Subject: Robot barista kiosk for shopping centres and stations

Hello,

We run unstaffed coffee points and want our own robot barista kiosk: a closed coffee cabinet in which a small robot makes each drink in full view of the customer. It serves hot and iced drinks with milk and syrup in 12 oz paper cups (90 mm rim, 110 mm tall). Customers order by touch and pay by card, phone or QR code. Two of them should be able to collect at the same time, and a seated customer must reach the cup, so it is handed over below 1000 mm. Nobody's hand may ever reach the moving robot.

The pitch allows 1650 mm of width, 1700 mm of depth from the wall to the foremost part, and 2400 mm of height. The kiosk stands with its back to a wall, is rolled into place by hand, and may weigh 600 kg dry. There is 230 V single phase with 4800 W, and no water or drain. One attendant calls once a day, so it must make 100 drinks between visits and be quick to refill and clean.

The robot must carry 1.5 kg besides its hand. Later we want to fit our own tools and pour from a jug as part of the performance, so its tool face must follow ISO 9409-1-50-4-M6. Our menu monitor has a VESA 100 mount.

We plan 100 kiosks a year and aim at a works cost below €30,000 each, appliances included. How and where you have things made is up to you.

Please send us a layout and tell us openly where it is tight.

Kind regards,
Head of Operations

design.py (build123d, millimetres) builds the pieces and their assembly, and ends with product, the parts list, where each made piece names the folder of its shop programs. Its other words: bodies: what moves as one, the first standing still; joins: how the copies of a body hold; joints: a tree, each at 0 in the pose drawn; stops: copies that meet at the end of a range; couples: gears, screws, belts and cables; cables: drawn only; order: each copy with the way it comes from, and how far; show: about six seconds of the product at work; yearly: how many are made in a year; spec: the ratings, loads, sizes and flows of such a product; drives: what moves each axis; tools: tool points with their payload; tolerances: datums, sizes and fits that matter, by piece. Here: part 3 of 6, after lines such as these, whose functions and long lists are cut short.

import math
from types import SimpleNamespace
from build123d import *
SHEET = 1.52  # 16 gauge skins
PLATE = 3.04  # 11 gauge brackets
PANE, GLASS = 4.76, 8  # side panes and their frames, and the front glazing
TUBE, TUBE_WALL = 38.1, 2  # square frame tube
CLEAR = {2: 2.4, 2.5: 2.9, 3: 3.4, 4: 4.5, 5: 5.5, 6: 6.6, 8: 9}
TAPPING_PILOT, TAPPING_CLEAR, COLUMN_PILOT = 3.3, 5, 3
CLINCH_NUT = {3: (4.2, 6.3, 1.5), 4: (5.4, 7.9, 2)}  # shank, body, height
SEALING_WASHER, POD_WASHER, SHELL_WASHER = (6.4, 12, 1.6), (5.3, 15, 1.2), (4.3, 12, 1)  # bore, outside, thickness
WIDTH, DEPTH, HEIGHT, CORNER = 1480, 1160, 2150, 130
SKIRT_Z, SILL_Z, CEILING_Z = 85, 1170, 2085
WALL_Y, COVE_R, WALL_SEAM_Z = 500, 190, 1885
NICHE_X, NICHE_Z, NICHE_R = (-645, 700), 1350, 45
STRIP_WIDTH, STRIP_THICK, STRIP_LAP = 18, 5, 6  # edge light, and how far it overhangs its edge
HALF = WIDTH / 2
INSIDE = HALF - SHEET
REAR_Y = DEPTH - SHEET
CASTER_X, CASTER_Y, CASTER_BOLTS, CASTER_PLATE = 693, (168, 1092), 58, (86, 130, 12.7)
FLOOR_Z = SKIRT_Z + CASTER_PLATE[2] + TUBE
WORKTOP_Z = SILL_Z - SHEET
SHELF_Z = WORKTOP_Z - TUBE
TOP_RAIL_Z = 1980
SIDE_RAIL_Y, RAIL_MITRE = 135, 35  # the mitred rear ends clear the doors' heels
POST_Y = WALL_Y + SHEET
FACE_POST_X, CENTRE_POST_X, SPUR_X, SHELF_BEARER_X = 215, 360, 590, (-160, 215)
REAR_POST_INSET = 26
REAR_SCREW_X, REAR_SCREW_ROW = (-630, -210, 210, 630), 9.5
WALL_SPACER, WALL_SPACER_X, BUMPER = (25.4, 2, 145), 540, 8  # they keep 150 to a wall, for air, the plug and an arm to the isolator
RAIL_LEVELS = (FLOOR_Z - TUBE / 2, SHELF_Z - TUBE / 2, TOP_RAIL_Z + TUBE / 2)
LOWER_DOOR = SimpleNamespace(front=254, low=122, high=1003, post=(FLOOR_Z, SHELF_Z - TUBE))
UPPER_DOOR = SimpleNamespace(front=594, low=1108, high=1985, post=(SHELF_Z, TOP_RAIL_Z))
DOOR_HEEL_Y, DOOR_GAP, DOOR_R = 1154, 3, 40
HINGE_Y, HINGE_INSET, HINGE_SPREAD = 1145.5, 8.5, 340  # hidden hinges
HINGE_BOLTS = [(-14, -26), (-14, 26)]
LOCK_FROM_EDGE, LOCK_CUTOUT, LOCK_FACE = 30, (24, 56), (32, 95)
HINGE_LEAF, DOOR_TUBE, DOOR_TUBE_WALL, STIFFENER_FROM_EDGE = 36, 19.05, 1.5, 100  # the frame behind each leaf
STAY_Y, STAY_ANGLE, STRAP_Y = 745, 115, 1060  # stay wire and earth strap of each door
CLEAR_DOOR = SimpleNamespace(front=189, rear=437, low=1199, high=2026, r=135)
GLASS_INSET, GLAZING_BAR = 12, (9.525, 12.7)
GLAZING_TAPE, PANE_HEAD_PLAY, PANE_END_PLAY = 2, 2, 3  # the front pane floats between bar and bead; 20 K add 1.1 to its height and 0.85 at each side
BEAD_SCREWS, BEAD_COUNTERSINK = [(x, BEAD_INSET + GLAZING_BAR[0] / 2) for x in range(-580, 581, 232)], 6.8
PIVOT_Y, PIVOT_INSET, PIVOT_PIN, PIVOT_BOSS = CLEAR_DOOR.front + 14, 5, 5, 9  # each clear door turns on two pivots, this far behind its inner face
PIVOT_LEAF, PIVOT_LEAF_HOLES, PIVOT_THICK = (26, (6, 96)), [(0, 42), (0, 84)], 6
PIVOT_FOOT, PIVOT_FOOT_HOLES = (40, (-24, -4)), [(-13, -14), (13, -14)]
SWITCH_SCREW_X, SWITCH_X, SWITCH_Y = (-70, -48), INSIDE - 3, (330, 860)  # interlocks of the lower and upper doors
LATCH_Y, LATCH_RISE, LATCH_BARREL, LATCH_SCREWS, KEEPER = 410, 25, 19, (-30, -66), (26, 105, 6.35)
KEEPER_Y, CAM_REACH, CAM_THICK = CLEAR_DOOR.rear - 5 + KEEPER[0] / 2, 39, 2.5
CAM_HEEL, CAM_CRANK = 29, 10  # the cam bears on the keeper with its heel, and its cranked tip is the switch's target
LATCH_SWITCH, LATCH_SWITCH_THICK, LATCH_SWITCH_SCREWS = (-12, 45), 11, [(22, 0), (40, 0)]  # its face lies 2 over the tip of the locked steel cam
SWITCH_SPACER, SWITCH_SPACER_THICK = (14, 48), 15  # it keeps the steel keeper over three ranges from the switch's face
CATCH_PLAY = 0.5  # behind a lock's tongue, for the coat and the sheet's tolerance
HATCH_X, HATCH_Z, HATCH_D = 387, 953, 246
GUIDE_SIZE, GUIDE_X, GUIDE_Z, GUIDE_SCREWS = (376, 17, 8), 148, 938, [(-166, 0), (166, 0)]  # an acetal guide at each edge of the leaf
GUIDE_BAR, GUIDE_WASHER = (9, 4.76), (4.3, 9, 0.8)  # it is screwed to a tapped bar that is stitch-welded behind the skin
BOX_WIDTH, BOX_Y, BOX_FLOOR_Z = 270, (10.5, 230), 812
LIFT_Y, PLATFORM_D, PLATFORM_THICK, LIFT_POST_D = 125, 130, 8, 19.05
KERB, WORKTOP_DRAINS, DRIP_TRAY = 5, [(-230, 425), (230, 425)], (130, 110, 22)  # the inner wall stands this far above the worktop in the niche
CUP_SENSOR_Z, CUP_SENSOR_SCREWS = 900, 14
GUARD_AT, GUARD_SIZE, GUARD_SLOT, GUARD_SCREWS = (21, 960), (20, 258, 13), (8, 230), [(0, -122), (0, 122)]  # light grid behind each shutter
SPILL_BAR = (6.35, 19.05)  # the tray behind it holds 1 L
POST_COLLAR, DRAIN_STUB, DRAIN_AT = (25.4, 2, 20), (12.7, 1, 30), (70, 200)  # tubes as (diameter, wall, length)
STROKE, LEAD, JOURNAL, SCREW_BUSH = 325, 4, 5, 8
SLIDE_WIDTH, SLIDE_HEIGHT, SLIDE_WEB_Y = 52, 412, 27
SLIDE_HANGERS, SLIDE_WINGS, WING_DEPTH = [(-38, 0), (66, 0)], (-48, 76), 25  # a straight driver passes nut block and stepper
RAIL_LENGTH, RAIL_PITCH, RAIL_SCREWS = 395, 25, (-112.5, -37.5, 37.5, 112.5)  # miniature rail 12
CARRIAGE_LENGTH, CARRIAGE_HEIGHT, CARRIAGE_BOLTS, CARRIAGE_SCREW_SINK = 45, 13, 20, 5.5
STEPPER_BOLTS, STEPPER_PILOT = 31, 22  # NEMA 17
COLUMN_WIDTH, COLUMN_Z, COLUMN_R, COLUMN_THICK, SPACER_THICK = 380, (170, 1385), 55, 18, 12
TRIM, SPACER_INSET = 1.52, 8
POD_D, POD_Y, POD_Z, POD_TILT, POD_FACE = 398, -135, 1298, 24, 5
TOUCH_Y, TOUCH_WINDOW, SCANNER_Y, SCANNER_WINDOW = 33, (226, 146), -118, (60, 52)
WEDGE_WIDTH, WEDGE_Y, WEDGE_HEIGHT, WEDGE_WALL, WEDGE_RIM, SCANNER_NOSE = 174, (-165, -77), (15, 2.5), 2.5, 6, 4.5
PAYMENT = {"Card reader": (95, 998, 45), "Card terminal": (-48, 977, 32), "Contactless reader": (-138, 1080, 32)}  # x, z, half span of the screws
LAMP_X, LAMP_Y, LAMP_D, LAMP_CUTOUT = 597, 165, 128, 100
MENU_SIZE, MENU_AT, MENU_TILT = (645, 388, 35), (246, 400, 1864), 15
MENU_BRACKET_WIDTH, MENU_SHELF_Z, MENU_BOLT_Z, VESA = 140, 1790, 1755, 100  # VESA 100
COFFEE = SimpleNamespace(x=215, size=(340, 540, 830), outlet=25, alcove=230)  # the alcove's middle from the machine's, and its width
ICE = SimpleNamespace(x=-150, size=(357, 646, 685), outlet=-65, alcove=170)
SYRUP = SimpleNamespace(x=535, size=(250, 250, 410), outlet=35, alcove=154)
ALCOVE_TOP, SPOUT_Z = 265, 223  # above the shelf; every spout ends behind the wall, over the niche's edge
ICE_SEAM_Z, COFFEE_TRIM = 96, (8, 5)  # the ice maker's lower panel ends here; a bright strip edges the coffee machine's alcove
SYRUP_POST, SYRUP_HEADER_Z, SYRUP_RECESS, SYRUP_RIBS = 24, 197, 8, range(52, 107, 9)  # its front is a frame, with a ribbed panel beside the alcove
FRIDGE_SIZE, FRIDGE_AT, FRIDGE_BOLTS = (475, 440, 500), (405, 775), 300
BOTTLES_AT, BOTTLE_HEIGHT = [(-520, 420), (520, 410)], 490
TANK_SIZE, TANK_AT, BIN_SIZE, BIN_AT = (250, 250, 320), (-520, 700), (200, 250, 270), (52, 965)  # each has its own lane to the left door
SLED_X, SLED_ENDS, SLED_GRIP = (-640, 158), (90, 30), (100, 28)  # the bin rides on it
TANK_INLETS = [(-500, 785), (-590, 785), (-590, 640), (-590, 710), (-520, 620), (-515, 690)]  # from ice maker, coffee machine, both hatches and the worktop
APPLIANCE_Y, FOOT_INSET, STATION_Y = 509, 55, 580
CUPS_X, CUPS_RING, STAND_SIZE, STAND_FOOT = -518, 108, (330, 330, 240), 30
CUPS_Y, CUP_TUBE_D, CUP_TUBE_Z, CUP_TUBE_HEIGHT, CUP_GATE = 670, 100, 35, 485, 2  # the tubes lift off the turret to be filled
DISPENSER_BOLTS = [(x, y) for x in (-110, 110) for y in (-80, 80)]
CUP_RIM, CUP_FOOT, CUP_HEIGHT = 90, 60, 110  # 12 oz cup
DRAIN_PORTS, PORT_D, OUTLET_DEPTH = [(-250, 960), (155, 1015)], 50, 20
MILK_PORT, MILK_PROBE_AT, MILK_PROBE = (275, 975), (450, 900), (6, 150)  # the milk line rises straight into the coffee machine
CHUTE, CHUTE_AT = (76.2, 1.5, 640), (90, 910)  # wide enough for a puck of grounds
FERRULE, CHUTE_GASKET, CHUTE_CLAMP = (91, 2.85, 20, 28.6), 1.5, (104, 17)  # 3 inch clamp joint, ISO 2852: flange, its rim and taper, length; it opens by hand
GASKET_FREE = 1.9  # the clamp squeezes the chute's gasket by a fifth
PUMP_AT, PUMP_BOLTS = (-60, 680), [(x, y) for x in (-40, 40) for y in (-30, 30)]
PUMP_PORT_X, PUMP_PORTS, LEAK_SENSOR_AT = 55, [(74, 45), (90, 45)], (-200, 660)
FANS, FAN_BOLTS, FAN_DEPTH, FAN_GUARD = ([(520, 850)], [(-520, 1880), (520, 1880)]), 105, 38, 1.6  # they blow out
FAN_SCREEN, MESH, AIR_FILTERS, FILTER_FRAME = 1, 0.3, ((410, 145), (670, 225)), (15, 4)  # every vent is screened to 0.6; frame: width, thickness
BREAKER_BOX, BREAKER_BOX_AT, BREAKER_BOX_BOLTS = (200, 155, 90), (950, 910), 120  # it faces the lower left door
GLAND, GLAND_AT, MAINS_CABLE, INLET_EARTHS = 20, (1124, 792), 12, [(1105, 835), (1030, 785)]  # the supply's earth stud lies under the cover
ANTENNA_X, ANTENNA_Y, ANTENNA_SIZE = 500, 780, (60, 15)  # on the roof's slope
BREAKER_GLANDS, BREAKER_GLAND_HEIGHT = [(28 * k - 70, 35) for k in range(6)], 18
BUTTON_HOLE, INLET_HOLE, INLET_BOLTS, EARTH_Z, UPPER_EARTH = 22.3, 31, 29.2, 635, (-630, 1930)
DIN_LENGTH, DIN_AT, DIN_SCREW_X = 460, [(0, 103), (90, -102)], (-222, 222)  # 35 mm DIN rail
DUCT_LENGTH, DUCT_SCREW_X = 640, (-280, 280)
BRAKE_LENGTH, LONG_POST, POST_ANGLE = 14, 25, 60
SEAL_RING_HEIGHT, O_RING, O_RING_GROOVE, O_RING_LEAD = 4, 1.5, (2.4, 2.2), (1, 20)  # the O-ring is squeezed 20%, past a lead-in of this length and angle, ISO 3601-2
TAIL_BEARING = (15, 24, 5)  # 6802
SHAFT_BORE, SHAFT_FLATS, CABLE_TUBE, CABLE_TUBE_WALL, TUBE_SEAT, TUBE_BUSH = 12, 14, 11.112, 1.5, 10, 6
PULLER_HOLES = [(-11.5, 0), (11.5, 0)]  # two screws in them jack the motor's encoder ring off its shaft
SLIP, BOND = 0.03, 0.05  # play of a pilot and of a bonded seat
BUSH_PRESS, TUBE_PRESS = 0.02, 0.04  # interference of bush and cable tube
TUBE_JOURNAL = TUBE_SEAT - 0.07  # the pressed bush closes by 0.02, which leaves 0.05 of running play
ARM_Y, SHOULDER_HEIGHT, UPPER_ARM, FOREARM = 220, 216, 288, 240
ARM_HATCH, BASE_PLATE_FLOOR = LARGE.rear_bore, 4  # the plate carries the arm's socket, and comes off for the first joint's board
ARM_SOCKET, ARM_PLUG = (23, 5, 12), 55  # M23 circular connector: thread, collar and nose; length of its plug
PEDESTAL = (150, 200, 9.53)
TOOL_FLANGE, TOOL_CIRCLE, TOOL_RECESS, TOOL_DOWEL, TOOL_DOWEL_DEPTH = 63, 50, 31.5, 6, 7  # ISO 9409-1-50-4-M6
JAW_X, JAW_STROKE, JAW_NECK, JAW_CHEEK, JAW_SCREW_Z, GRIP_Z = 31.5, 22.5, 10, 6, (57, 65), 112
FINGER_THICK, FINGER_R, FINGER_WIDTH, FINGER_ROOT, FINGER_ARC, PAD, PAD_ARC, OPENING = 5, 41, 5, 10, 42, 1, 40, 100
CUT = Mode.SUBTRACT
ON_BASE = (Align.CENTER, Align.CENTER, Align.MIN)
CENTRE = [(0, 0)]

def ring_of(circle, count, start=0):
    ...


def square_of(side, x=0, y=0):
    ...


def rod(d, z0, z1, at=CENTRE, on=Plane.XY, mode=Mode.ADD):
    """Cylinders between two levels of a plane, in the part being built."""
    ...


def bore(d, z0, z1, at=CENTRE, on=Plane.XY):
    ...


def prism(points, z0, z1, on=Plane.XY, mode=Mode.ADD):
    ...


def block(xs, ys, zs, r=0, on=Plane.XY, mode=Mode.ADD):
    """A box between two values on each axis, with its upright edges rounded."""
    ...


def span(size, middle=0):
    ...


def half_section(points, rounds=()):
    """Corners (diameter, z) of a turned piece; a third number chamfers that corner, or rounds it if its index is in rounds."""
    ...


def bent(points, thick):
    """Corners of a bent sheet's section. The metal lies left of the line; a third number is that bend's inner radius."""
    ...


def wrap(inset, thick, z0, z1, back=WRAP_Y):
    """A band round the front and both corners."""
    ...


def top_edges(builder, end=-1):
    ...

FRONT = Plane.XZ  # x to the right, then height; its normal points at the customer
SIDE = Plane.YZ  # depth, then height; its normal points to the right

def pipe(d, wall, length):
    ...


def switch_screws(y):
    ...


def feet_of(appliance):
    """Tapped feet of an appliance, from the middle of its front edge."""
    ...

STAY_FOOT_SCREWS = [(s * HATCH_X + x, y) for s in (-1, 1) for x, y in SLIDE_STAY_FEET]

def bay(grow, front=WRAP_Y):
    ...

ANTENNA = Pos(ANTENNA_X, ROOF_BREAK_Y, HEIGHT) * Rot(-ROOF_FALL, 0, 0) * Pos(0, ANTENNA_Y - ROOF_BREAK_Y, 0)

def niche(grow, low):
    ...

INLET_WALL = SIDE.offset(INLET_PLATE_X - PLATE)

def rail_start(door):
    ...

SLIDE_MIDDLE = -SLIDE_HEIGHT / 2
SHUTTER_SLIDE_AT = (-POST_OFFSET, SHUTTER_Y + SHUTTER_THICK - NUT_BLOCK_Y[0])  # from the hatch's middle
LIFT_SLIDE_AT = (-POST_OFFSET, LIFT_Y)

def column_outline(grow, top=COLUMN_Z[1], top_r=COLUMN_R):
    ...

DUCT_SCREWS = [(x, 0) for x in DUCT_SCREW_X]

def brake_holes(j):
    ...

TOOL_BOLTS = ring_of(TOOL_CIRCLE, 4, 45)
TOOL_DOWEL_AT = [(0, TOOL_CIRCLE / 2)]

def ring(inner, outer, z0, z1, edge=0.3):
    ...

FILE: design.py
def make_rotor(j):
    return ring(j.rotor_bore, j.stator_bore - 2 * j.air_gap, j.stack_end - 0.5, j.rotor_z)


def make_bearing_inner():
    return ring(TAIL_BEARING[0], 17.9, 0, TAIL_BEARING[2])


def make_bearing_outer():
    return ring(18, TAIL_BEARING[1], 0, TAIL_BEARING[2])


def make_brake(j):
    with BuildPart() as brake:
        rod(j.brake, 0, BRAKE_LENGTH)
        bore(20, 0, BRAKE_LENGTH)
        bore(27, 1.9, 4.1)  # room of the friction disc
        bore(CLEAR[2.5], 0, BRAKE_LENGTH, brake_holes(j))
        bore(5, BRAKE_LENGTH - 3, BRAKE_LENGTH, brake_holes(j))
    return brake.part


def make_brake_disc():
    with BuildPart() as disc:
        rod(19, 1, 8)
        rod(26, 2, 4)
        with BuildSketch():
            Circle((TAIL_BEARING[0] + SLIP) / 2)
            Rectangle(SHAFT_FLATS + SLIP, 26, mode=Mode.INTERSECT)
        extrude(amount=8, mode=CUT)
    return disc.part


def make_motor_encoder_ring():
    with BuildPart() as carrier:
        rod(36, -2.5, 3)
        rod(19, -9.3, 0)
        bore(27, 0, 3)
        bore(TAIL_BEARING[0] + BOND, -9.3, 0)  # a slip fit in removable retaining compound: it puts no pressure on the bush inside the shaft
        bore(2.5, -2.5, 0, PULLER_HOLES)
    return carrier.part


def make_output_encoder_ring():
    with BuildPart() as carrier:
        rod(24, 0, 2.5)
        bore(TUBE_JOURNAL + BOND, 0, 2.5)  # a slip fit in removable retaining compound
    return carrier.part


def make_tube_bush():
    return ring(TUBE_SEAT, SHAFT_BORE + BUSH_PRESS, 0, TUBE_BUSH, 0.2)


def make_o_ring(j):
    with BuildPart() as seal:
        Torus((j.body + O_RING) / 2, O_RING / 2)
    return seal.part


def make_post(thread, length, stud):
    with BuildPart() as post:
        with BuildSketch():
            RegularPolygon(2.5, 6, major_radius=False, rotation=30)
        extrude(amount=length)
        rod(thread, -stud, 0)
        bore(thread, length - 6, length)
    return post.part


def make_gripper():
    with BuildPart() as body:
        block(span(86), span(24), (8, 51), 5)
        rod(TOOL_FLANGE, 0, 8)
        rod(TOOL_RECESS - SLIP, -3, 0)
        bore(CLEAR[6], 0, 8, TOOL_BOLTS)
        bore(TOOL_DOWEL + BOND, 0, 5.3, TOOL_DOWEL_AT)
        block(span(5), span(12), (-3, 5), mode=CUT)  # socket of the bus plug, with its keyway
        block((0, 4), span(3), (-3, 5), mode=CUT)
        for s in (-1, 1):  # a tee slot for each jaw
            block((s, s * (JAW_X + 8)), span(16.2), (39.9, 47.1), mode=CUT)
            block((s, s * (JAW_X + 8)), span(10.2), (47, 51), mode=CUT)
        block(span(2 * JAW_X + 16), span(16.2), (33.9, 40.1), mode=CUT)  # room of the racks
        bore(18.2, 11.9, 30.1)
        bore(8.1, 30, 34)
    return body.part


def make_gripper_pinion():
    with BuildPart() as pinion:
        rod(18, 12, 30)  # servo rotor and brake disc
        rod(8, 30, 39.5)
    return pinion.part


def make_gripper_jaw():
    with BuildPart() as jaw:
        block(span(16, JAW_X), span(16), (40, 47))
        block((-5, JAW_X + 8), (4.1, 8), (34, 39.8))  # rack
        block(span(16, JAW_X), (4.1, 8), (39, 40))
        block(span(16, JAW_X), span(JAW_NECK), (47, 52))
        block(span(FINGER_ROOT, JAW_X), (FINGER_THICK / 2, FINGER_THICK / 2 + JAW_CHEEK), (51.2, 69))
        bore(3, -FINGER_THICK / 2, -FINGER_THICK / 2 - JAW_CHEEK, [(JAW_X, z) for z in JAW_SCREW_Z], FRONT)
    return jaw.part


def make_dowel(d, length):
    with BuildPart() as pin:
        rod(d, 0, length)
        chamfer(pin.edges().filter_by(GeomType.CIRCLE), 0.4)
    return pin.part


# ---- Screws
CAP_HEAD = {2: (3.8, 1.5), 2.5: (4.5, 2), 3: (5.5, 2.5), 4: (7, 3), 5: (8.5, 4), 6: (10, 5), 8: (13, 6)}  # head, key
BUTTON_HEAD = {3: (5.7, 2), 4: (7.6, 2.5), 5: (9.5, 3), 6: (10.5, 4)}


def make_screw(standard, d, length):
    with BuildPart() as screw:
        tip = [(0, -length), (d, -length, 0.12 * d)]
        if standard == "ISO4762":
            (head, key), top = CAP_HEAD[d], d
            shape = [*tip, (d, 0), (head, 0), (head, top, 0.08 * d), (0, top)]
        elif standard == "ISO7380":
            (head, key), top = BUTTON_HEAD[d], 0.55 * d
            shape = [*tip, (d, 0), (head, 0), (head, 0.15 * top), (0.9 * head, 0.4 * top), (0.45 * head, top), (0, top)]
        elif standard == "ISO10642":
            key, top = BUTTON_HEAD[d][1], 0
            shape = [*tip, (d, -0.62 * d), (2.24 * d, 0), (0, 0)]
        else:  # pan-head tapping screw
            key, top = 2.5, 3.5
            shape = [(0, -length), (0.8, -length), (d, 0.8 * d - length), (d, 0), (8, 0), (8, 2), (5.2, top), (0, top)]
        revolve(half_section(shape), Axis.Z)
        with BuildSketch(Plane.XY.offset(top)):
            RegularPolygon(key / 2, 6, major_radius=False)
        extrude(amount=-0.45 * d, mode=CUT)
    return screw.part


def hexagon(across, z0, z1):
    with BuildSketch(Plane.XY.offset(z0), mode=Mode.PRIVATE) as flats:
        RegularPolygon(across / 2, 6, major_radius=False)
    extrude(flats.sketch, z1 - z0)


def make_nut(thread, across, height, flange=0):
    with BuildPart() as nut:
        hexagon(across, 0, height)
        if flange:
            rod(flange, 0, 1)
        bore(thread, 0, height)
    return nut.part

def make_clinch_nut(thread):
    shank, body, height = CLINCH_NUT[thread]
    with BuildPart() as nut:
        rod(body, 0, height)
        rod(shank, -0.9, 0)
        bore(thread, -0.9, height)
    return nut.part


def make_washer(hole, outside, thick):
    return pipe(outside, (outside - hole) / 2, thick)


# ---- Bought parts of a slide
def make_guide_rail():
    holes = [(0, (k - 6.5) * RAIL_PITCH) for k in range(14)]
    with BuildPart() as rail:
        block(span(12), span(RAIL_LENGTH), (0, 8))
        for s in (-1, 1):
            block((s * 5, s * 6), span(RAIL_LENGTH), (4.5, 6.5), mode=CUT)
        bore(3.5, 0, 8, holes)
        bore(6, 3.5, 8, holes)
        rod(5, 8, 11, [(0, y) for y in span(STROKE + CARRIAGE_LENGTH + 5)])  # end stops
    return rail.part


def make_carriage():
    with BuildPart() as carriage:
        block(span(27), span(CARRIAGE_LENGTH), (3, CARRIAGE_HEIGHT), 1)
        block(span(12.1), span(CARRIAGE_LENGTH), (3, 8.05), mode=CUT)
        for s in (-1, 1):
            block((s * 5.05, s * 7), span(CARRIAGE_LENGTH), (4.55, 6.45))
        bore(3, CARRIAGE_HEIGHT - 4, CARRIAGE_HEIGHT, square_of(CARRIAGE_BOLTS))
    return carriage.part


def make_stepper():
    with BuildPart() as motor:
        block(span(42.3), span(42.3), (-48, 0))
        chamfer(motor.edges().filter_by(Axis.Z), 4)
        rod(STEPPER_PILOT, 0, 2)
        block(span(16), (21, 27), (-46, -37))  # socket
        bore(8.1, -40, 2)
        bore(22.2, -35.1, -9.9)
        bore(3, -6, 0, square_of(STEPPER_BOLTS))
    return motor.part


def make_lead_screw():
    with BuildPart() as screw:
        rod(8, -39, SLIDE_HEIGHT - 7)
        rod(JOURNAL, 0, SLIDE_HEIGHT - 1)
        rod(22, -35, -10)  # rotor
    return screw.part


def make_screw_bush():
    with BuildPart() as bush:
        rod(SCREW_BUSH, 0, 3)
        rod(11, -1.5, 0)
        bore(JOURNAL + BOND, -1.5, 3)
    return bush.part


def make_hanger_stud():
    with BuildPart() as stud:
        rod(5, 0, 10)
        rod(6.5, 0, 1)
    return stud.part


def make_light_grid():
    w, h, t = GUARD_SIZE
    with BuildPart() as bar:
        block(span(w), span(h), (0, t), 2)
        block(span(GUARD_SLOT[0] - 1), span(GUARD_SLOT[1] - 1), (-SHEET, 0), 2.5)  # window
        bore(3, 0, 8, GUARD_SCREWS)
    return bar.part


def make_lead_nut():
    with BuildPart() as nut:
        rod(22, -3.5, 0)
        rod(10.2, 0, 10)
        bore(8.1, -3.5, 10)
        bore(3.5, -3.5, 0, ring_of(16, 4))
    return nut.part


def make_end_sensor():
    with BuildPart() as sensor:
        block(span(8), span(24), (0, 12), 1)
        bore(3.2, 0, 12)
        bore(6, 7, 12)
    return sensor.part


def make_cup_sensor():
    with BuildPart() as sensor:
        block(span(38), span(18), (-20, 0), 3)
        rod(11, 0, SHEET)
        bore(3, -8, 0, [(s * CUP_SENSOR_SCREWS, 0) for s in (-1, 1)])
    return sensor.part


# ---- Casters, hinges and locks
CASTER_AXLE = [(18, 25)]


def caster_race(play, mode=Mode.ADD):
    """The kingpin and the ball race that the body swivels on"""
    rod(20 + 2 * play, 64, SKIRT_Z - 5, mode=mode)
    rod(40 + 2 * play, 64 - play, 72 + play, mode=mode)


def make_caster():
    with BuildPart() as plate:
        block(span(73), span(73), (SKIRT_Z - 5, SKIRT_Z), 6)
        bore(CLEAR[8], SKIRT_Z - 5, SKIRT_Z, square_of(CASTER_BOLTS))
        caster_race(0)
    return plate.part


def make_caster_body():
    with BuildPart() as body:
        revolve(half_section([(0, 14), (66, 14), (80, 30), (80, 52), (62, 72), (54, 72), (54, SKIRT_Z - 5), (0, SKIRT_Z - 5)]), Axis.Z)
        caster_race(0.1, CUT)
        bore(22, 0, SKIRT_Z - 5, square_of(CASTER_BOLTS))  # flutes for the key
        rod(36, 0, 10, [(0, -22)])  # levelling pad
        rod(12, 10, 30, [(0, -22)])
        rod(30, 34, 44, [(0, -28)])  # its thumb wheel
        bore(54, -13, 13, CASTER_AXLE, SIDE)
        rod(8, -30, 30, CASTER_AXLE, SIDE)
    return body.part


def make_caster_wheel():
    with BuildPart() as wheel:
        rod(50, -12.5, 12.5, CASTER_AXLE, SIDE)
        fillet(wheel.edges().filter_by(GeomType.CIRCLE), 3)
        bore(8.1, -13, 13, CASTER_AXLE, SIDE)
    return wheel.part


def make_hinge_bracket():
    foot = HINGE_INSET - REAR_POST_INSET
    with BuildPart() as bracket:
        block((-22, 1), span(70), (foot, foot + 7))
        bore(5, foot, foot + 7, HINGE_BOLTS)
        for s in (-1, 1):
            rod(12, s * 15.1, s * 35, on=FRONT)
            block((-5, 1), (s * 15.1, s * 35), (foot, 0))
        rod(6, -35, 35, on=FRONT)
    return bracket.part


def make_hinge_leaf():
    face = HINGE_INSET - SHEET
    with BuildPart() as leaf:
        block((-HINGE_LEAF, 0), span(30), (face - 3, face))
        rod(12, -15, 15, on=FRONT)
        bore(6.1, -15, 15, on=FRONT)
    return leaf.part


def barbs(half_width, length, z):
    """Two spring barbs that catch under level z."""
    for s in (-1, 1):
        prism([(s * (half_width - 1), z), (s * (half_width + 0.8), z), (s * (half_width - 1), z - 6)], *span(length), FRONT)


def make_door_lock():
    with BuildPart() as case:
        block(span(LOCK_FACE[0]), span(LOCK_FACE[1]), (0, 4), 9)
        chamfer(top_edges(case), 1)
        block(span(20), (12, 41), (3, 4), 4, mode=CUT)  # finger pull
        block(span(LOCK_CUTOUT[0] - 0.5), span(LOCK_CUTOUT[1] - 0.5), (-16, 0), 2)
        barbs(LOCK_CUTOUT[0] / 2, 20, -SHEET)
        bore(14.1, -16, 4)
        bore(18.2, 2, 4)
    return case.part


def make_lock_barrel():
    with BuildPart() as barrel:
        rod(14, -16.05, 3)
        rod(18, 2.05, 4.5)
        block(span(8), span(8), (-18.9, -16))
        block(span(1.6), span(8), (0, 4.5), mode=CUT)  # keyway
        bore(5, -19, -9)
    return barrel.part


def make_lock_tongue():
    reach, face = LOCK_FROM_EDGE + DOOR_GAP + 12, -SHEET - CATCH_PLAY
    with BuildPart() as tongue:
        prism([(9, -16.05), (-33, -16.05), (-33, face), (-reach, face), (-reach, face - 3), (-36, face - 3), (-36, -19), (9, -19)], -8, 8, FRONT)
        block(span(8), span(8), (-19, -16), mode=CUT)
    return tongue.part


def make_door_switch():
    with BuildPart() as switch:
        block((-80, 0), span(20), (0, 4), 2)
        block((-30, 0), span(20), (0, 48), 2)
        bore(TAPPING_CLEAR, 0, 4, [(x, 0) for x in SWITCH_SCREW_X])
    return switch.part


def make_latch_switch():
    with BuildPart() as switch:
        block(LATCH_SWITCH, span(20), (0, LATCH_SWITCH_THICK), 2)
        bore(CLEAR[4], 0, LATCH_SWITCH_THICK, LATCH_SWITCH_SCREWS)
    return switch.part


def make_pivot_foot():
    (width, ends), levels = PIVOT_FOOT, (PIVOT_INSET - PIVOT_THICK, PIVOT_INSET)
    with BuildPart() as foot:
        block(span(width), ends, levels, 3)
        rod(PIVOT_BOSS, 0, -ends[0], on=FRONT)
        rod(PIVOT_PIN, 0, -3 * PIVOT_PIN, on=FRONT)
        bore(CLEAR[4], *levels, PIVOT_FOOT_HOLES)
    return foot.part


def make_pivot_leaf():
    (width, ends), levels = PIVOT_LEAF, (PIVOT_INSET - PIVOT_THICK, PIVOT_INSET)
    with BuildPart() as leaf:
        block(span(width), ends, levels, 2)
        rod(PIVOT_BOSS, -0.1, -6 * PIVOT_PIN, on=FRONT)
        bore(PIVOT_PIN + 0.1, 0, -3 * PIVOT_PIN - 1, on=FRONT)
        bore(4, *levels, PIVOT_LEAF_HOLES)
    return leaf.part


def make_latch():
    with BuildPart() as case:
        block(span(30), span(KEEPER[1], -LATCH_RISE), (-KEEPER[2], 0), 3)
        block(span(16), (-60, -42), (-KEEPER[2] - 14, 0), 3)  # finger pull
        rod(LATCH_BARREL, 0, PANE + 1)
        bore(12.1, -KEEPER[2], PANE + 1)
        bore(4, -KEEPER[2], 0, [(0, y) for y in LATCH_SCREWS])
    return case.part


def make_latch_cam():
    under = -KEEPER[2] - CATCH_PLAY
    tip = under - CAM_CRANK
    with BuildPart() as cam:
        block((-10, CAM_REACH), span(18), (tip - CAM_THICK, under), 4)
        block((-10, CAM_HEEL - CAM_THICK), span(18), (tip - CAM_THICK, under - CAM_THICK), mode=CUT)
        block((CAM_HEEL, CAM_REACH), span(18), (tip, under), mode=CUT)
        rod(12, under, PANE + 2)
        rod(17, PANE + 1.05, PANE + 4)
        rod(24, under - 34, -KEEPER[2] - 0.05)
    return cam.part


# ---- Lights and screens
def make_brow_light():
    with BuildPart() as strip:
        wrap(-STRIP_THICK, STRIP_THICK, 0, STRIP_WIDTH)
    return strip.part


COLUMN_LIGHT_GROW = STRIP_WIDTH - SPACER_INSET


def make_sill_light():
    with BuildPart() as strip:
        wrap(-STRIP_THICK, STRIP_THICK, *span(STRIP_WIDTH))
        split(bisect_by=SIDE.offset(COLUMN_WIDTH / 2 + COLUMN_LIGHT_GROW))
    return strip.part


def make_side_light():
    with BuildPart() as strip:
        prism(bay(STRIP_WIDTH - STRIP_LAP), 0, STRIP_THICK)
        prism(bay(-STRIP_LAP), 0, STRIP_THICK, mode=CUT)
    return strip.part


def make_column_light():
    with BuildPart() as strip:
        prism(column_outline(COLUMN_LIGHT_GROW, SILL_Z + STRIP_LAP, 0), 0, SPACER_THICK - 1)
        prism(column_outline(0.5 - SPACER_INSET, HEIGHT, 0), 0, SPACER_THICK, mode=CUT)
    return strip.part


def make_niche_light():
    with BuildPart() as strip:
        prism(niche(8, NICHE_Z - NICHE_R - 1), 0, STRIP_THICK)
        prism(niche(0, SILL_Z), 0, STRIP_THICK, mode=CUT)
    return strip.part


def make_downlight():
    with BuildPart() as lamp:
        revolve(half_section([(0, -35), (LAMP_CUTOUT - 0.4, -35, 6), (LAMP_CUTOUT - 0.4, 0), (LAMP_D, 0), (LAMP_D, 6, 3), (90, 6), (90, 3), (0, 3)]), Axis.Z)
        barbs(LAMP_CUTOUT / 2, 6, -SHEET)
    return lamp.part


def make_downlight_lens():
    with BuildPart() as lens:
        rod(90, 3, 7)
    return lens.part


MENU_PICTURE, TOUCH_PICTURE = (525, 270), (190, 108)  # lit areas
MENU_SHIFT = 28


def make_menu_screen():
    w, h, t = MENU_SIZE
    with BuildPart() as screen:
        block(span(w), span(h), (-18, 0), 6)
        block(span(w - 120), span(h - 110), (-t, -18), 20)
        block(span(MENU_PICTURE[0] + 3, MENU_SHIFT), span(MENU_PICTURE[1] + 3), (-2, 0), mode=CUT)
        rod(5, 0, 1, [(x, 18 - h / 2) for x in range(30, 180, 28)])  # keys
        bore(4, -t, 9 - t, square_of(VESA))
    return screen.part


def make_picture(size):
    with BuildPart() as panel:
        block(span(size[0]), span(size[1]), (-2, -0.5))
    return panel.part


def make_touch_screen():
    with BuildPart() as screen:
        block(span(256), span(170), (-34, -POD_FACE), 8)
        block(span(TOUCH_WINDOW[0] - 1), span(TOUCH_WINDOW[1] - 1), (-POD_FACE, 0), 3)
        block(span(TOUCH_PICTURE[0] + 3), span(TOUCH_PICTURE[1] + 3), (-2, 0), mode=CUT)
    return screen.part


def make_scanner():
    with BuildPart() as scanner:
        block(span(76), span(62), (-32, -POD_FACE), 4)
        block(span(SCANNER_WINDOW[0] - 1), span(SCANNER_WINDOW[1] - 1), (-POD_FACE, SCANNER_NOSE), 3)
    return scanner.part


def payment_holes(name):
    return [(s * PAYMENT[name][2], 0) for s in (-1, 1)]


def make_card_reader():
    with BuildPart() as reader:
        block(span(130), span(60), (0, 14), 5)
        chamfer(top_edges(reader), 1.5)
        block((-55, -8), span(26), (13, 14), 2, mode=CUT)  # display
        block((18, 54), span(8, 4), (11.5, 14), 2, mode=CUT)  # slot
        bore(4, 0, 10, payment_holes("Card reader"))
    return reader.part


def make_card_terminal():
    with BuildPart() as terminal:
        block(span(88), span(104), (0, 24), 6)
        block(span(96), (26, 52), (0, 40), 4)  # hood over the slot
        block(span(70), (34, 38), (20, 40), mode=CUT)
        block(span(64), (-40, 14), (22, 24), 4, mode=CUT)
        bore(4, 0, 10, payment_holes("Card terminal"))
    return terminal.part


def make_contactless_reader():
    with BuildPart() as reader:
        rod(88, 0, 12)
        bore(4, 0, 10, payment_holes("Contactless reader"))
    return reader.part


def make_reader_ring():
    return ring(88, 96, 0, 14, 1)


def make_reader_pad():
    with BuildPart() as pad:
        block(span(50), span(46), (12, 15), 5)
    return pad.part


# ---- Appliances: origin at the middle of the front bottom edge
ALCOVE_Z = SILL_Z - SHELF_Z - SHEET
OUTLET_Y = STATION_Y - APPLIANCE_Y


def appliance_case(appliance, height, corner=12):
    w, d, _ = appliance.size
    block(span(w), (0, d), (0, height), corner)
    block(span(appliance.alcove, appliance.outlet), (-20, 150), (ALCOVE_Z, ALCOVE_TOP), 10, mode=CUT)
    bore(6, 0, 14, feet_of(appliance))


def tray_well(appliance):
    w, d, h = DRIP_TRAY
    block(span(w + 1, appliance.outlet), span(d + 1, OUTLET_Y), (ALCOVE_Z - h, ALCOVE_Z), 10, mode=CUT)


def make_drip_tray():
    w, d, h = DRIP_TRAY
    with BuildPart() as tray:
        block(span(w), span(d), (-h, 0), 10)
        block(span(w - 3), span(d - 3), (1.5 - h, 0), 8.5, mode=CUT)
        block(span(40), span(3), (1.5 - h, 0))  # grip
    return tray.part


def make_coffee_machine():
    with BuildPart() as machine:
        appliance_case(COFFEE, 650)
        block(span(70, COFFEE.outlet), span(60, OUTLET_Y), (SPOUT_Z + 12, ALCOVE_TOP), 10)  # spout
        rod(10, SPOUT_Z, ALCOVE_TOP, [(x, OUTLET_Y) for x in span(24, COFFEE.outlet)])
        for x, y in (CHUTE_AT, DRAIN_PORTS[1], MILK_PORT):  # ports of grounds, drain and milk
            bore(PORT_D + 12, 0, OUTLET_DEPTH, [(x - COFFEE.x, y - APPLIANCE_Y)])
        flank = SIDE.offset(COFFEE.size[0] / 2)  # it is worked and cleaned from the right door
        block((40, 230), (450, 600), (-2, 0), 4, flank, CUT)  # display
        block((275, 515), (110, 620), (-3, 0), 10, flank, CUT)  # door to the brew unit and the milk frother
        block((278, 512), (113, 617), (-3, 0), 7, flank)
        block((290, 315), (320, 410), (-12, 0), 5, flank, CUT)
        for x in span(160):
            block(span(145, x), (150, 340), (650, COFFEE.size[2]), 25)  # bean hoppers, which slide off toward the door to be filled
    return machine.part


def make_coffee_trim():
    (width, thick), edge = COFFEE_TRIM, COFFEE.outlet + COFFEE.alcove / 2
    with BuildPart() as trim:
        prism([(edge, 0), (edge, -thick, 3), (edge + width, -thick, 3), (edge + width, 0)], ALCOVE_Z + KERB, ALCOVE_TOP)
    return trim.part


def make_ice_maker():
    chute = [(ICE.outlet, OUTLET_Y)]
    with BuildPart() as machine:
        appliance_case(ICE, ICE.size[2])
        block(span(ICE.size[0]), (0, 2), span(3, ICE_SEAM_Z), mode=CUT)
        tray_well(ICE)
        rod(55, SPOUT_Z, ALCOVE_TOP, chute)
        bore(48, SPOUT_Z, ALCOVE_TOP - 5, chute)
        bore(PORT_D + 12, 0, OUTLET_DEPTH, [(DRAIN_PORTS[0][0] - ICE.x, DRAIN_PORTS[0][1] - APPLIANCE_Y)])  # drain
        (left, _), back = span(ICE.size[0]), ICE.size[1]
        for z in range(230, 420, 25):  # the condenser draws through the rear panel and blows to the left
            block(span(270), (back - 4, back), (z, z + 10), mode=CUT)
            block((left, left + 4), (back - 300, back - 30), (z + 200, z + 210), mode=CUT)
    return machine.part


def make_syrup_dispenser():
    alcove = span(SYRUP.alcove, SYRUP.outlet)
    panel = -SYRUP.size[0] / 2, alcove[0] - SYRUP_POST
    with BuildPart() as machine:
        appliance_case(SYRUP, SYRUP.size[2] - 20, 3)
        block(alcove, (0, SYRUP_RECESS), (SYRUP_HEADER_Z, ALCOVE_TOP))
        block(panel, (0, SYRUP_RECESS), (ALCOVE_Z, SYRUP_HEADER_Z), mode=CUT)
        for z in SYRUP_RIBS:
            block(panel, (SYRUP_RECESS / 2, SYRUP_RECESS), span(4, z))
        block(span(4, panel[0] + 10), (SYRUP_RECESS / 2, SYRUP_RECESS), (SYRUP_RIBS[-1], SYRUP_HEADER_Z))
        tray_well(SYRUP)
        rod(8, SPOUT_Z, ALCOVE_TOP, [(SYRUP.outlet + x, OUTLET_Y) for x in (-16, 0, 16)])  # nozzles
        rod(180, SYRUP.size[2] - 20, SYRUP.size[2], [(0, SYRUP.size[1] / 2)])  # tank lid
    return machine.part


CUP_TUBES = ring_of(2 * CUPS_RING, 5, -90)


def make_cup_dispenser():
    with BuildPart() as dispenser:
        rod(320, 0, 70)  # dropper and turret drive
        bore(CUP_TUBE_D + 0.4, CUP_TUBE_Z, 70, CUP_TUBES)
        rod(CUP_TUBE_D, -25, 0, CUP_TUBES[:1])  # chute
        bore(CUP_RIM + 4, -25, CUP_TUBE_Z, CUP_TUBES[:1])
        bore(6, 0, 14, DISPENSER_BOLTS)
    return dispenser.part


def make_cup_tube():
    with BuildPart() as tube:
        rod(CUP_TUBE_D, 0, CUP_TUBE_HEIGHT)
        bore(CUP_RIM + 4, CUP_GATE, CUP_TUBE_HEIGHT)  # the floor is a gate that the dropper opens
    return tube.part


def make_cup_tube_lid():
    with BuildPart() as lid:
        rod(CUP_TUBE_D + 4.5, -10, 2)
        bore(CUP_TUBE_D + 0.5, -10, 0)
    return lid.part


def make_cup_stack():
    with BuildPart() as stack:
        revolve(half_section([(0, 0), (CUP_FOOT, 0), (CUP_RIM, CUP_HEIGHT), (CUP_RIM, CUP_HEIGHT + 49 * 6), (0, CUP_HEIGHT + 49 * 6)]), Axis.Z)
    return stack.part


def make_cup():
    with BuildPart() as cup:
        revolve(half_section([(0, 0), (CUP_FOOT, 0), (CUP_RIM - 4, CUP_HEIGHT - 3), (CUP_RIM, CUP_HEIGHT - 3), (CUP_RIM, CUP_HEIGHT),
                              (CUP_RIM - 5, CUP_HEIGHT), (CUP_FOOT - 1, 4), (0, 4)]), Axis.Z)
    return cup.part


def make_refrigerator():
    with BuildPart() as fridge:
        block(*map(span, FRIDGE_SIZE[:2]), (0, FRIDGE_SIZE[2]), 12)
        bore(6, 0, 14, square_of(FRIDGE_BOLTS))
        bore(MILK_PROBE[0] + 0.2, FRIDGE_SIZE[2] - MILK_PROBE[1] - 2, FRIDGE_SIZE[2], [(MILK_PROBE_AT[0] - FRIDGE_AT[0], MILK_PROBE_AT[1] - FRIDGE_AT[1])])
        block((190, 240), span(440), (0, 10), mode=CUT)  # under the door
        block((190, 194), span(440), (0, 500), mode=CUT)  # door gap
        block((189, 195), span(420), (10, 490))
        block((228, 238), (-190, -160), (300, 440), mode=CUT)  # grip
    return fridge.part


def make_milk_probe():
    with BuildPart() as probe:
        rod(MILK_PROBE[0], -MILK_PROBE[1], 0)
        rod(16, 0, 25)
    return probe.part


def make_water_bottle():
    with BuildPart() as bottle:
        revolve(half_section([(0, 0), (270, 0, 20), (270, 370, 40), (55, 440), (55, BOTTLE_HEIGHT), (45, BOTTLE_HEIGHT), (45, 436), (266, 367, 38), (266, 2, 18), (0, 2)],
                             rounds=(1, 2, 7, 8)), Axis.Z)
    return bottle.part


def make_suction_cap():
    with BuildPart() as cap:
        rod(62, -20, 25)
        bore(55.6, -20, 0)
        rod(14, 8 - BOTTLE_HEIGHT, 0)  # lance
    return cap.part


def make_waste_tank():
    w, d, h = TANK_SIZE
    inlets = [(x - TANK_AT[0], y - TANK_AT[1]) for x, y in TANK_INLETS]
    with BuildPart() as tank:
        block(span(w), span(d), (0, h - 10), 25)
        block(span(w - 5), span(d - 5), (3, h - 13), 22.5, mode=CUT)
        for hole, at in ((20, inlets[:2]), (12, inlets[2:]), (6, [(80, -80)])):  # hose sockets and vent
            rod(hole + 10, h - 10, h, at)
            bore(hole, h - 13, h, at)
    return tank.part


def make_grounds_bin():
    w, d, h = BIN_SIZE
    with BuildPart() as tub:
        block(span(w), span(d), (0, h), 25)
        block(span(w - 5), span(d - 5), (3, h), 22.5, mode=CUT)
    return tub.part


def make_bin_sled():
    (near, far), (handle, lip) = SLED_X, SLED_ENDS
    with BuildPart() as sled:
        prism(bent([(near, handle), (near, 0), (far, 0), (far, lip)], SHEET), *span(BIN_SIZE[1]), FRONT)
        with BuildSketch(SIDE.offset(near)), Locations((0, handle - SLED_GRIP[1])):
            SlotOverall(*SLED_GRIP)
        extrude(amount=SHEET, mode=CUT)
    return sled.part


def make_leak_sensor():
    with BuildPart() as sensor:
        block(span(40), span(24), (0, 14), 3)
        block(span(16), span(24), (0, 1), mode=CUT)  # water bridges the electrodes in this gap
    return sensor.part


def make_pump():
    with BuildPart() as pump:
        block(span(96), span(80), (0, 4), 6)
        block(span(30), span(70), (4, 20))
        rod(60, -60, 50, [(0, 42)], FRONT)
        block(span(76), (60, 105), (8, 78), 8)
        rod(14, -PUMP_PORT_X, PUMP_PORT_X, PUMP_PORTS, SIDE)  # a push-in Y fitting in each G3/8 port
        bore(TAPPING_CLEAR, 0, 4, PUMP_BOLTS)
    return pump.part


def make_grommet(hole, grip=SHEET):
    with BuildPart() as grommet:
        revolve(half_section([(hole - 6, -2), (hole + 1.2, -2, 0.5), (hole + 1.2, 0), (hole, 0), (hole, grip), (hole + 6, grip),
                              (hole + 6, grip + 2, 1), (hole - 6, grip + 2, 1)]), Axis.Z)
    return grommet.part


# ---- Electrical units
def make_fan():
    with BuildPart() as fan:
        block(span(120), span(120), (0, FAN_DEPTH), 6)
        bore(116, 0, FAN_DEPTH)
        rod(42, 0, FAN_DEPTH - 2)
        block(span(118), span(5), (0, 3))
        block(span(5), span(118), (0, 3))
        with Locations((0, 0, FAN_DEPTH / 2)), PolarLocations(37, 7):
            Box(38, 22, 1.5, rotation=(40, 0, 0))
        bore(4.3, 0, FAN_DEPTH, square_of(FAN_BOLTS))
    return fan.part


def make_fan_guard():
    with BuildPart() as guard:
        block(span(118), span(118), (0, FAN_GUARD), 6)
        with BuildSketch(), GridLocations(52, 9, 2, 11):
            SlotOverall(46, 7)
        extrude(amount=FAN_GUARD, mode=CUT)
        bore(4.3, 0, FAN_GUARD, square_of(FAN_BOLTS))
    return guard.part


def make_fan_screen():
    with BuildPart() as screen:
        block(span(120), span(120), (0, FAN_SCREEN), 6)
        bore(116, MESH, FAN_SCREEN)
        bore(4.3, 0, FAN_SCREEN, square_of(FAN_BOLTS))
    return screen.part


def make_air_filter(w, h):
    rim, thick = FILTER_FRAME
    with BuildPart() as screen:
        block(span(w), span(h), (0, thick), 6)
        block(span(w - 2 * rim), span(h - 2 * rim), (0, thick), mode=CUT)
        block(span(w - rim), span(h - rim), span(MESH, thick / 2))
    return screen.part


def make_stop_button():
    with BuildPart() as button:
        revolve(half_section([(0, -45), (22, -45), (22, 0), (30, 0), (30, 12), (20, 12), (20, 20), (40, 20), (40, 32, 5), (0, 32)], rounds=(8,)), Axis.Z)
    return button.part


def make_isolator():
    with BuildPart() as switch:
        block(span(64), span(64), (0, 8), 5)
        rod(44, 8, 18)
        block(span(12), span(52), (18, 34), 4)
        rod(22, -20, 0)
    return switch.part


def make_isolator_block():
    with BuildPart() as contacts:
        block(span(45), span(54), (-60, -14), 3)
        bore(22, -20, -14)
    return contacts.part


def make_mains_inlet():
    with BuildPart() as inlet:
        block(span(39), span(39), (0, 3), 4)
        rod(INLET_HOLE - 0.5, -30, 0)
        bore(25, -20, 3)
        bore(CLEAR[4], 0, 3, square_of(INLET_BOLTS))
    return inlet.part


def make_breaker_box():
    w, h, depth = BREAKER_BOX
    with BuildPart() as case:
        block(span(w), span(h), (0, depth), 8)
        block(span(148), span(48), (depth - 14, depth), mode=CUT)
        with Locations((-9, 0, depth - 14)), GridLocations(18, 0, 7, 1):  # toggles
            Box(12, 8, 11, align=ON_BASE)
        rod(10, depth - 14, depth - 5, [(63, 0)])  # dial of the priority relay, in the eighth place
        rod(20, -h / 2, -h / 2 - BREAKER_GLAND_HEIGHT, BREAKER_GLANDS, FRONT)
        rod(GLAND + 4, 0, -BREAKER_GLAND_HEIGHT)  # the supply enters from behind
        bore(4, 0, 9, square_of(BREAKER_BOX_BOLTS))
    return case.part


def make_breaker_flap():
    with BuildPart() as flap:
        block(span(170), span(76), (BREAKER_BOX[2], BREAKER_BOX[2] + 4), 6)  # it swings up on the box's own hinge
    return flap.part


def make_lug_stud():
    with BuildPart() as stud:
        rod(6, 0, 12)
        rod(13, 0, 4)  # lugs or eye, and lock washer
        hexagon(10, 4, 9)
    return stud.part


def make_cable_gland():
    with BuildPart() as gland:
        rod(GLAND, -9, 23)
        hexagon(GLAND + 4, 0, 5.5)
        hexagon(GLAND + 4, 9, 20)
        bore(MAINS_CABLE, -9, 23)
    return gland.part


def make_antenna():
    d, height = ANTENNA_SIZE
    with BuildPart() as antenna:
        revolve(half_section([(0, -12), (GLAND, -12), (GLAND, 0), (d, 0), (d, height, 8), (0, height)], rounds=(4,)), Axis.Z)
    return antenna.part


def make_arm_socket():
    thread, collar, nose = ARM_SOCKET
    with BuildPart() as socket:
        rod(GLAND, -12, 0)
        hexagon(27, 0, collar)
        rod(thread, collar, collar + nose)
    return socket.part


def make_arm_plug():
    thread, _, nose = ARM_SOCKET
    with BuildPart() as plug:
        revolve(half_section([(thread, 0), (28, 0, 1), (28, 22, 1), (25, 22), (25, 45), (16, ARM_PLUG), (0, ARM_PLUG), (0, nose), (thread, nose)]), Axis.Z)
    return plug.part


def make_din_rail():
    with BuildPart() as rail:
        block(span(DIN_LENGTH), span(27), (0, 7.5))
        block(span(DIN_LENGTH), span(35), (6.5, 7.5))
        block(span(DIN_LENGTH), span(25), (1, 7.5), mode=CUT)
        bore(CLEAR[4], 0, 1, [(x, 0) for x in DIN_SCREW_X])
    return rail.part


def make_duct():
    with BuildPart() as duct:
        block(span(DUCT_LENGTH), span(40), (0, 40))
        block(span(DUCT_LENGTH), span(37), (1, 40), mode=CUT)
        with Locations((0, 0, 28)), GridLocations(20, 0, 31, 1):
            Box(10, 42, 40, mode=CUT)
        bore(CLEAR[4], 0, 1, DUCT_SCREWS)
    return duct.part


def make_din_unit(w, h, depth):
    """A case with stepped terminal ledges that clips on a 35 mm rail; z = 0 is the rail's face."""
    with BuildPart() as unit:
        block(span(w), span(h), (0, 0.7 * depth))
        block(span(w), span(0.6 * h), (0, depth))
        for s in (-1, 1):
            prism([(s * 17.5, 0), (s * 17.5, -1), (s * 17, -1), (s * 17.5, -4), (s * 20, -4), (s * 20, 0)], *span(w), SIDE)
        count = int(w // 12)
        bore(5, 0.7 * depth - 3, depth, [((k - (count - 1) / 2) * 12, s * 0.4 * h) for k in range(count) for s in (-1, 1)])
    return unit.part


# ---- Where every copy stands
SIDES = (-1, 1)  # left, right
FLIP = Rot(180, 0, 0)
PLACES = {}


def place(name, *spots):
    for spot in spots:
        PLACES.setdefault(name, []).extend([spot] if isinstance(spot, Location) else spot)


def on_each(frames, points=CENTRE, z=0, turn=Location()):
    return [f * Pos(x, y, z) * turn for f in ([frames] if isinstance(frames, Location) else frames) for x, y in points]


def facing_front(y):
    return FRONT.offset(-y).location


def facing_rear(x, z, y=DEPTH):
    return Plane((x, y, z), x_dir=(-1, 0, 0), z_dir=(0, 1, 0)).location


def across(half, y, top):
    return Plane((-half, y + TUBE / 2, top - TUBE / 2), x_dir=(0, 0, -1), z_dir=(1, 0, 0)).location


def lengthwise(x, y, top):
    return Plane((x, y, top - TUBE / 2), x_dir=(math.copysign(1, x), 0, 0), z_dir=(0, 1, 0)).location


def on_both_walls(inset, thick):
    return [SIDE.offset(inset - HALF).location, SIDE.offset(HALF - inset - thick).location]


def door_frames(door, inset=0, levels=None):
    return [Plane((s * (HALF - inset), 0, sum(levels or (door.low, door.high)) / 2), x_dir=(0, 1, 0), z_dir=(s, 0, 0)).location for s in SIDES]


WORLD = Location()
RAIL_X, TOP_Z, DECK_Z, BAY_Z = INSIDE - TUBE / 2, TOP_RAIL_Z + TUBE, FLOOR_Z + SHEET, SHELF_Z + SHEET
place("Side rail", [lengthwise(s * RAIL_X, SIDE_RAIL_Y, z) for z in (FLOOR_Z, SHELF_Z) for s in SIDES])
place("Top side rail", [lengthwise(s * RAIL_X, POST_Y + TUBE, TOP_Z) for s in SIDES])
place("Cross rail", [across(INSIDE - TUBE, y, z) for y, z in ((SIDE_RAIL_Y, FLOOR_Z), (POST_Y, FLOOR_Z), (POST_Y, SHELF_Z), (POST_Y, HEIGHT - SHEET))])
place("Rear rail", [across(INSIDE - TUBE, REAR_Y - TUBE, z) for z in (FLOOR_Z, SHELF_Z, TOP_Z)])
place("Front rail", across(HALF - CORNER, SHEET, FLOOR_Z))
place("Sill rail", across(HALF - CORNER, SHEET, WORKTOP_Z) * Rot(0, 0, -90))
place("Tube cap", on_each([*PLACES["Side rail"][:2], *PLACES["Front rail"]], z=-SHEET), on_each(PLACES["Front rail"], z=WIDTH - 2 * CORNER))
place("Worktop rail", across(INSIDE, WALL_Y - TUBE, WORKTOP_Z))
place("Wall spacer", [facing_rear(s * WALL_SPACER_X, RAIL_LEVELS[1], REAR_Y) * Rot(0, 0, 90) for s in SIDES])
place("Wall bumper", on_each(PLACES["Wall spacer"], z=WALL_SPACER[2]))
place("Spur", [lengthwise(s * SPUR_X, SHEET + TUBE, FLOOR_Z) for s in SIDES])
place("Worktop bearer", [lengthwise(s * x, SHEET + TUBE, WORKTOP_Z) for x in ((PEDESTAL[0] + TUBE) / 2, SPUR_X) for s in SIDES])
place("Shelf bearer", [lengthwise(x, POST_Y + TUBE, z) for z in (FLOOR_Z, SHELF_Z) for x in SHELF_BEARER_X])
REAR_POSTS = [(s * (HALF - REAR_POST_INSET - TUBE / 2), REAR_Y - TUBE / 2) for s in SIDES]
place("Side post", [Pos(s * RAIL_X, SIDE_RAIL_Y + TUBE / 2, FLOOR_Z) * Rot(0, 0, -90) for s in SIDES])
for post_name, (post_foot, post_head) in (("Lower post", LOWER_DOOR.post), ("Upper post", UPPER_DOOR.post)):
    place(post_name, Pos(*REAR_POSTS[0], post_head) * Rot(0, 180, 0), Pos(*REAR_POSTS[1], post_foot))
place("Centre post", [Pos(s * CENTRE_POST_X, POST_Y + TUBE / 2, FLOOR_Z) for s in SIDES])
place("Face post", [Pos(s * FACE_POST_X, SHEET + TUBE / 2, FLOOR_Z) for s in SIDES])

place("Wall post", [Pos(s * RAIL_X, POST_Y + TUBE / 2, SHELF_Z) * Rot(0, 0, -90) for s in SIDES])
CASTERS = [Pos(s * CASTER_X, y, 0) for y in CASTER_Y for s in SIDES]
place("Caster plate", on_each(CASTERS, z=SKIRT_Z))
for caster_part in ("Caster", "Caster body", "Caster wheel"):
    place(caster_part, CASTERS)
place("Caster screw", on_each(CASTERS, square_of(CASTER_BOLTS), SKIRT_Z - 5, FLIP))
place("Pedestal", Pos(0, ARM_Y, WORKTOP_Z - PEDESTAL[2]))

place("Floor", Pos(0, 0, FLOOR_Z))
place("Shelf", Pos(0, 0, SHELF_Z))
place("Worktop", Pos(0, 0, WORKTOP_Z))
CHUTE_JOINT = Pos(*CHUTE_AT, SHELF_Z - FERRULE[3] - CHUTE_GASKET / 2)
place("Chute ferrule", on_each([CHUTE_JOINT, CHUTE_JOINT * FLIP], z=CHUTE_GASKET / 2))
place("Grounds chute", on_each(PLACES["Chute ferrule"][1], z=FERRULE[3]))
place("Chute gasket", on_each(CHUTE_JOINT, z=-GASKET_FREE / 2))
place("Chute clamp", CHUTE_JOINT)
place("Chute clamp jaw", CHUTE_JOINT * FLIP)
place("Arm socket", Pos(0, ARM_Y, SILL_Z) * FLIP)
place("Arm plug", on_each(PLACES["Arm socket"], z=ARM_SOCKET[1]))
place("Cable gland", INLET_WALL.location * Pos(*GLAND_AT, PLATE))
place("Antenna", ANTENNA)
for stud_name, wall_thick in (("Arm socket", BASE_PLATE_FLOOR), ("Cable gland", PLATE), ("Antenna", SHEET)):
    place("Gland nut", on_each(PLACES[stud_name], z=-wall_thick, turn=FLIP))
for skin in ("Front skin", "Brow", "Roof", "Ceiling", "Front glazing", "Menu bracket"):
    place(skin, WORLD)
place("Side wall", on_both_walls(0, SHEET))
place("Window frame", on_both_walls(GLASS_INSET, PANE))
place("Inner wall", facing_front(POST_Y))
place("Stock window", facing_front(POST_Y + PANE))
HEAD = Pos(0, 0, CEILING_Z) * Rot(0, 180, 0)
place("Glazing bar", Pos(0, 0, SILL_Z), HEAD)
place("Glazing bead", PLACES["Glazing bar"])
place("Glazing tape", Pos(0, 0, SILL_Z), HEAD * Pos(0, 0, PANE_HEAD_PLAY))
place("Bead screw", on_each(PLACES["Glazing bead"], BEAD_SCREWS, GLAZING_BAR[1] - 0.04))
place("Bead clinch nut", on_each(WORLD, BEAD_SCREWS, CEILING_Z + SHEET))
place("Lower rear panel", facing_front(DEPTH))
place("Upper rear panel", facing_front(DEPTH))
place("Rear panel screw", [facing_rear(x, z) for k in (0, 1) for z in (RAIL_LEVELS[k] + REAR_SCREW_ROW, RAIL_LEVELS[k + 1] - REAR_SCREW_ROW) for x in REAR_SCREW_X])

for door_name, door in (("Lower door", LOWER_DOOR), ("Upper door", UPPER_DOOR)):
    place(door_name, door_frames(door))
    backs = door_frames(door, SHEET + DOOR_TUBE / 2, door.post)
    place(f"{door_name} rail", on_each(backs, [(rail_start(door), s * HINGE_SPREAD) for s in SIDES], turn=Rot(0, 90, 180)))
    place("Door stiffener", on_each(backs, [(y, DOOR_TUBE / 2 - HINGE_SPREAD) for y in (door.front + STIFFENER_FROM_EDGE, DOOR_HEEL_Y - STIFFENER_FROM_EDGE)],
                                    turn=Rot(-90, 0, 0)))
    for stud_name, stud_y in (("Earth stud", STRAP_Y), ("Stay stud", STAY_Y)):  # under the frame's rail, then on the door's
        for s in SIDES:
            place(stud_name, Pos(s * RAIL_X, stud_y, door.post[1]) * FLIP, Pos(s * (INSIDE - DOOR_TUBE / 2), stud_y, sum(door.post) / 2 + HINGE_SPREAD + DOOR_TUBE / 2))
    for half_name in ("Hinge bracket", "Hinge leaf"):
        place(half_name, on_each(door_frames(door, levels=door.post), [(HINGE_Y, s * HINGE_SPREAD) for s in SIDES], -HINGE_INSET))
    for half_name in ("Door lock", "Lock barrel", "Lock tongue"):
        place(half_name, on_each(door_frames(door), [(door.front + LOCK_FROM_EDGE, 0)]))
place("Hinge bolt", on_each(PLACES["Hinge bracket"], HINGE_BOLTS, HINGE_INSET - REAR_POST_INSET - TUBE_WALL, FLIP))
place("Tongue screw", on_each(PLACES["Lock tongue"], z=-19, turn=FLIP))
FLAPS = door_frames(CLEAR_DOOR, GLASS_INSET)


def upright(y, z, inset, thick):
    """A flat piece in each window, the same way up; its face is set in from the clear door's."""
    return [FLAPS[0] * Pos(y, -z, -inset - thick) * FLIP, FLAPS[1] * Pos(y, z, -inset)]


place("Clear door", upright(0, 0, 0, PANE))
for half_name in ("Pivot foot", "Pivot leaf"):
    place(half_name, [flap * Pos(PIVOT_Y, s * (CLEAR_DOOR.high - CLEAR_DOOR.low) / 2, -PANE - PIVOT_INSET) * Rot(0, 0, 90 + 90 * s) for flap in FLAPS for s in SIDES])
place("Frame hinge screw", on_each(PLACES["Pivot foot"], PIVOT_FOOT_HOLES, PIVOT_INSET - PIVOT_THICK, FLIP))
place("Pane hinge screw", on_each(PLACES["Pivot leaf"], PIVOT_LEAF_HOLES, PIVOT_INSET + PANE))
place("Latch cam", [flap * Pos(LATCH_Y, s * LATCH_RISE, -PANE) for s, flap in zip(SIDES, FLAPS)])
place("Latch", [cam * Rot(0, 0, turn) for cam, turn in zip(PLACES["Latch cam"], (180, 0))])
place("Latch screw", on_each(PLACES["Latch"], [(0, y) for y in LATCH_SCREWS], PANE))
place("Latch keeper", upright(KEEPER_Y, LATCH_RISE, PANE, KEEPER[2]))
place("Switch spacer", [flap * Pos(KEEPER_Y, s * LATCH_RISE, -PANE - KEEPER[2]) * FLIP for s, flap in zip(SIDES, FLAPS)])
place("Latch switch", on_each(PLACES["Switch spacer"], z=SWITCH_SPACER_THICK))
place("Latch switch screw", on_each(PLACES["Latch switch"], LATCH_SWITCH_SCREWS, LATCH_SWITCH_THICK))
for switch_y, level in zip(SWITCH_Y, (DECK_Z, BAY_Z)):
    place("Door switch", [Pos(s * SWITCH_X, switch_y, level) * Rot(0, 0, 90 - 90 * s) for s in SIDES])
    place("Switch screw", on_each(WORLD, switch_screws(switch_y), level + 4))

HATCHES = [Pos(s * HATCH_X, 0, 0) for s in SIDES]
SLIDES = on_each(HATCHES, [SHUTTER_SLIDE_AT], BOX_FLOOR_Z) + on_each(HATCHES, [LIFT_SLIDE_AT], BOX_FLOOR_Z)
SLIDE_NAMES, SLIDE_DROPS = ("left shutter", "right shutter", "left lift", "right lift"), (0, 0, STROKE, STROKE)
BLOCKS = [slide * Pos(0, 0, SLIDE_MIDDLE + STROKE / 2 - drop) for slide, drop in zip(SLIDES, SLIDE_DROPS)]
WEBS = [slide * Pos(0, 0, SLIDE_MIDDLE) * facing_front(SLIDE_WEB_Y) for slide in SLIDES]
place("Bezel", on_each(facing_front(0), [(s * HATCH_X, HATCH_Z) for s in SIDES]))
place("Hatch seal", on_each(PLACES["Bezel"], z=-SHEET, turn=FLIP))
place("Shutter guide", [hatch * Plane((s * GUIDE_X, SHEET + GUIDE_SIZE[2], GUIDE_Z), x_dir=(0, 0, -s), z_dir=(0, -1, 0)).location for hatch in HATCHES for s in SIDES])
place("Guide bar", on_each(PLACES["Shutter guide"], z=GUIDE_SIZE[2] - GUIDE_BAR[1]))
place("Guide washer", on_each(PLACES["Shutter guide"], GUIDE_SCREWS, turn=FLIP))
place("Guide screw", on_each(PLACES["Guide washer"], z=GUIDE_WASHER[2]))
place("Pickup box", HATCHES)
place("Pickup floor", on_each(HATCHES, z=BOX_FLOOR_Z))
place("Spill bar", on_each(PLACES["Pickup floor"], [(0, BOX_Y[0] + SPILL_BAR[0] / 2)], PLATE + SPILL_BAR[1] / 2, Rot(0, 90, 0)))
place("Post collar", on_each(PLACES["Pickup floor"], [(0, LIFT_Y)], PLATE))
place("Drain stub", on_each(PLACES["Pickup floor"], [DRAIN_AT], turn=FLIP), on_each(WORLD, WORKTOP_DRAINS, WORKTOP_Z, FLIP))
place("Lift collar", on_each(HATCHES, [(0, LIFT_Y)], SILL_Z))
place("Light grid", [hatch * Plane((s * BOX_WIDTH / 2, *GUARD_AT), x_dir=(0, 1, 0), z_dir=(s, 0, 0)).location for hatch in HATCHES for s in SIDES])
place("Light grid screw", on_each(PLACES["Light grid"], GUARD_SCREWS, -SHEET, FLIP))
place("Cup sensor", on_each(HATCHES, z=CUP_SENSOR_Z, turn=facing_front(BOX_Y[1])))
place("Slide bracket", SLIDES)
place("Hanger stud", on_each(SLIDES, SLIDE_HANGERS, turn=FLIP))
place("Hanger nut", on_each(PLACES["Hanger stud"], z=PLATE))
place("Slide stay", HATCHES)
place("Stay foot screw", on_each(WORLD, STAY_FOOT_SCREWS, DECK_Z + SHEET))
place("Slide washer", on_each(SLIDES, SLIDE_HANGERS[:1], -SLIDE_HEIGHT - SHEET, FLIP))
place("Slide foot screw", on_each(PLACES["Slide washer"], z=POD_WASHER[2]))
place("Screw bush", on_each(SLIDES, z=-PLATE))
place("Guide rail", WEBS)
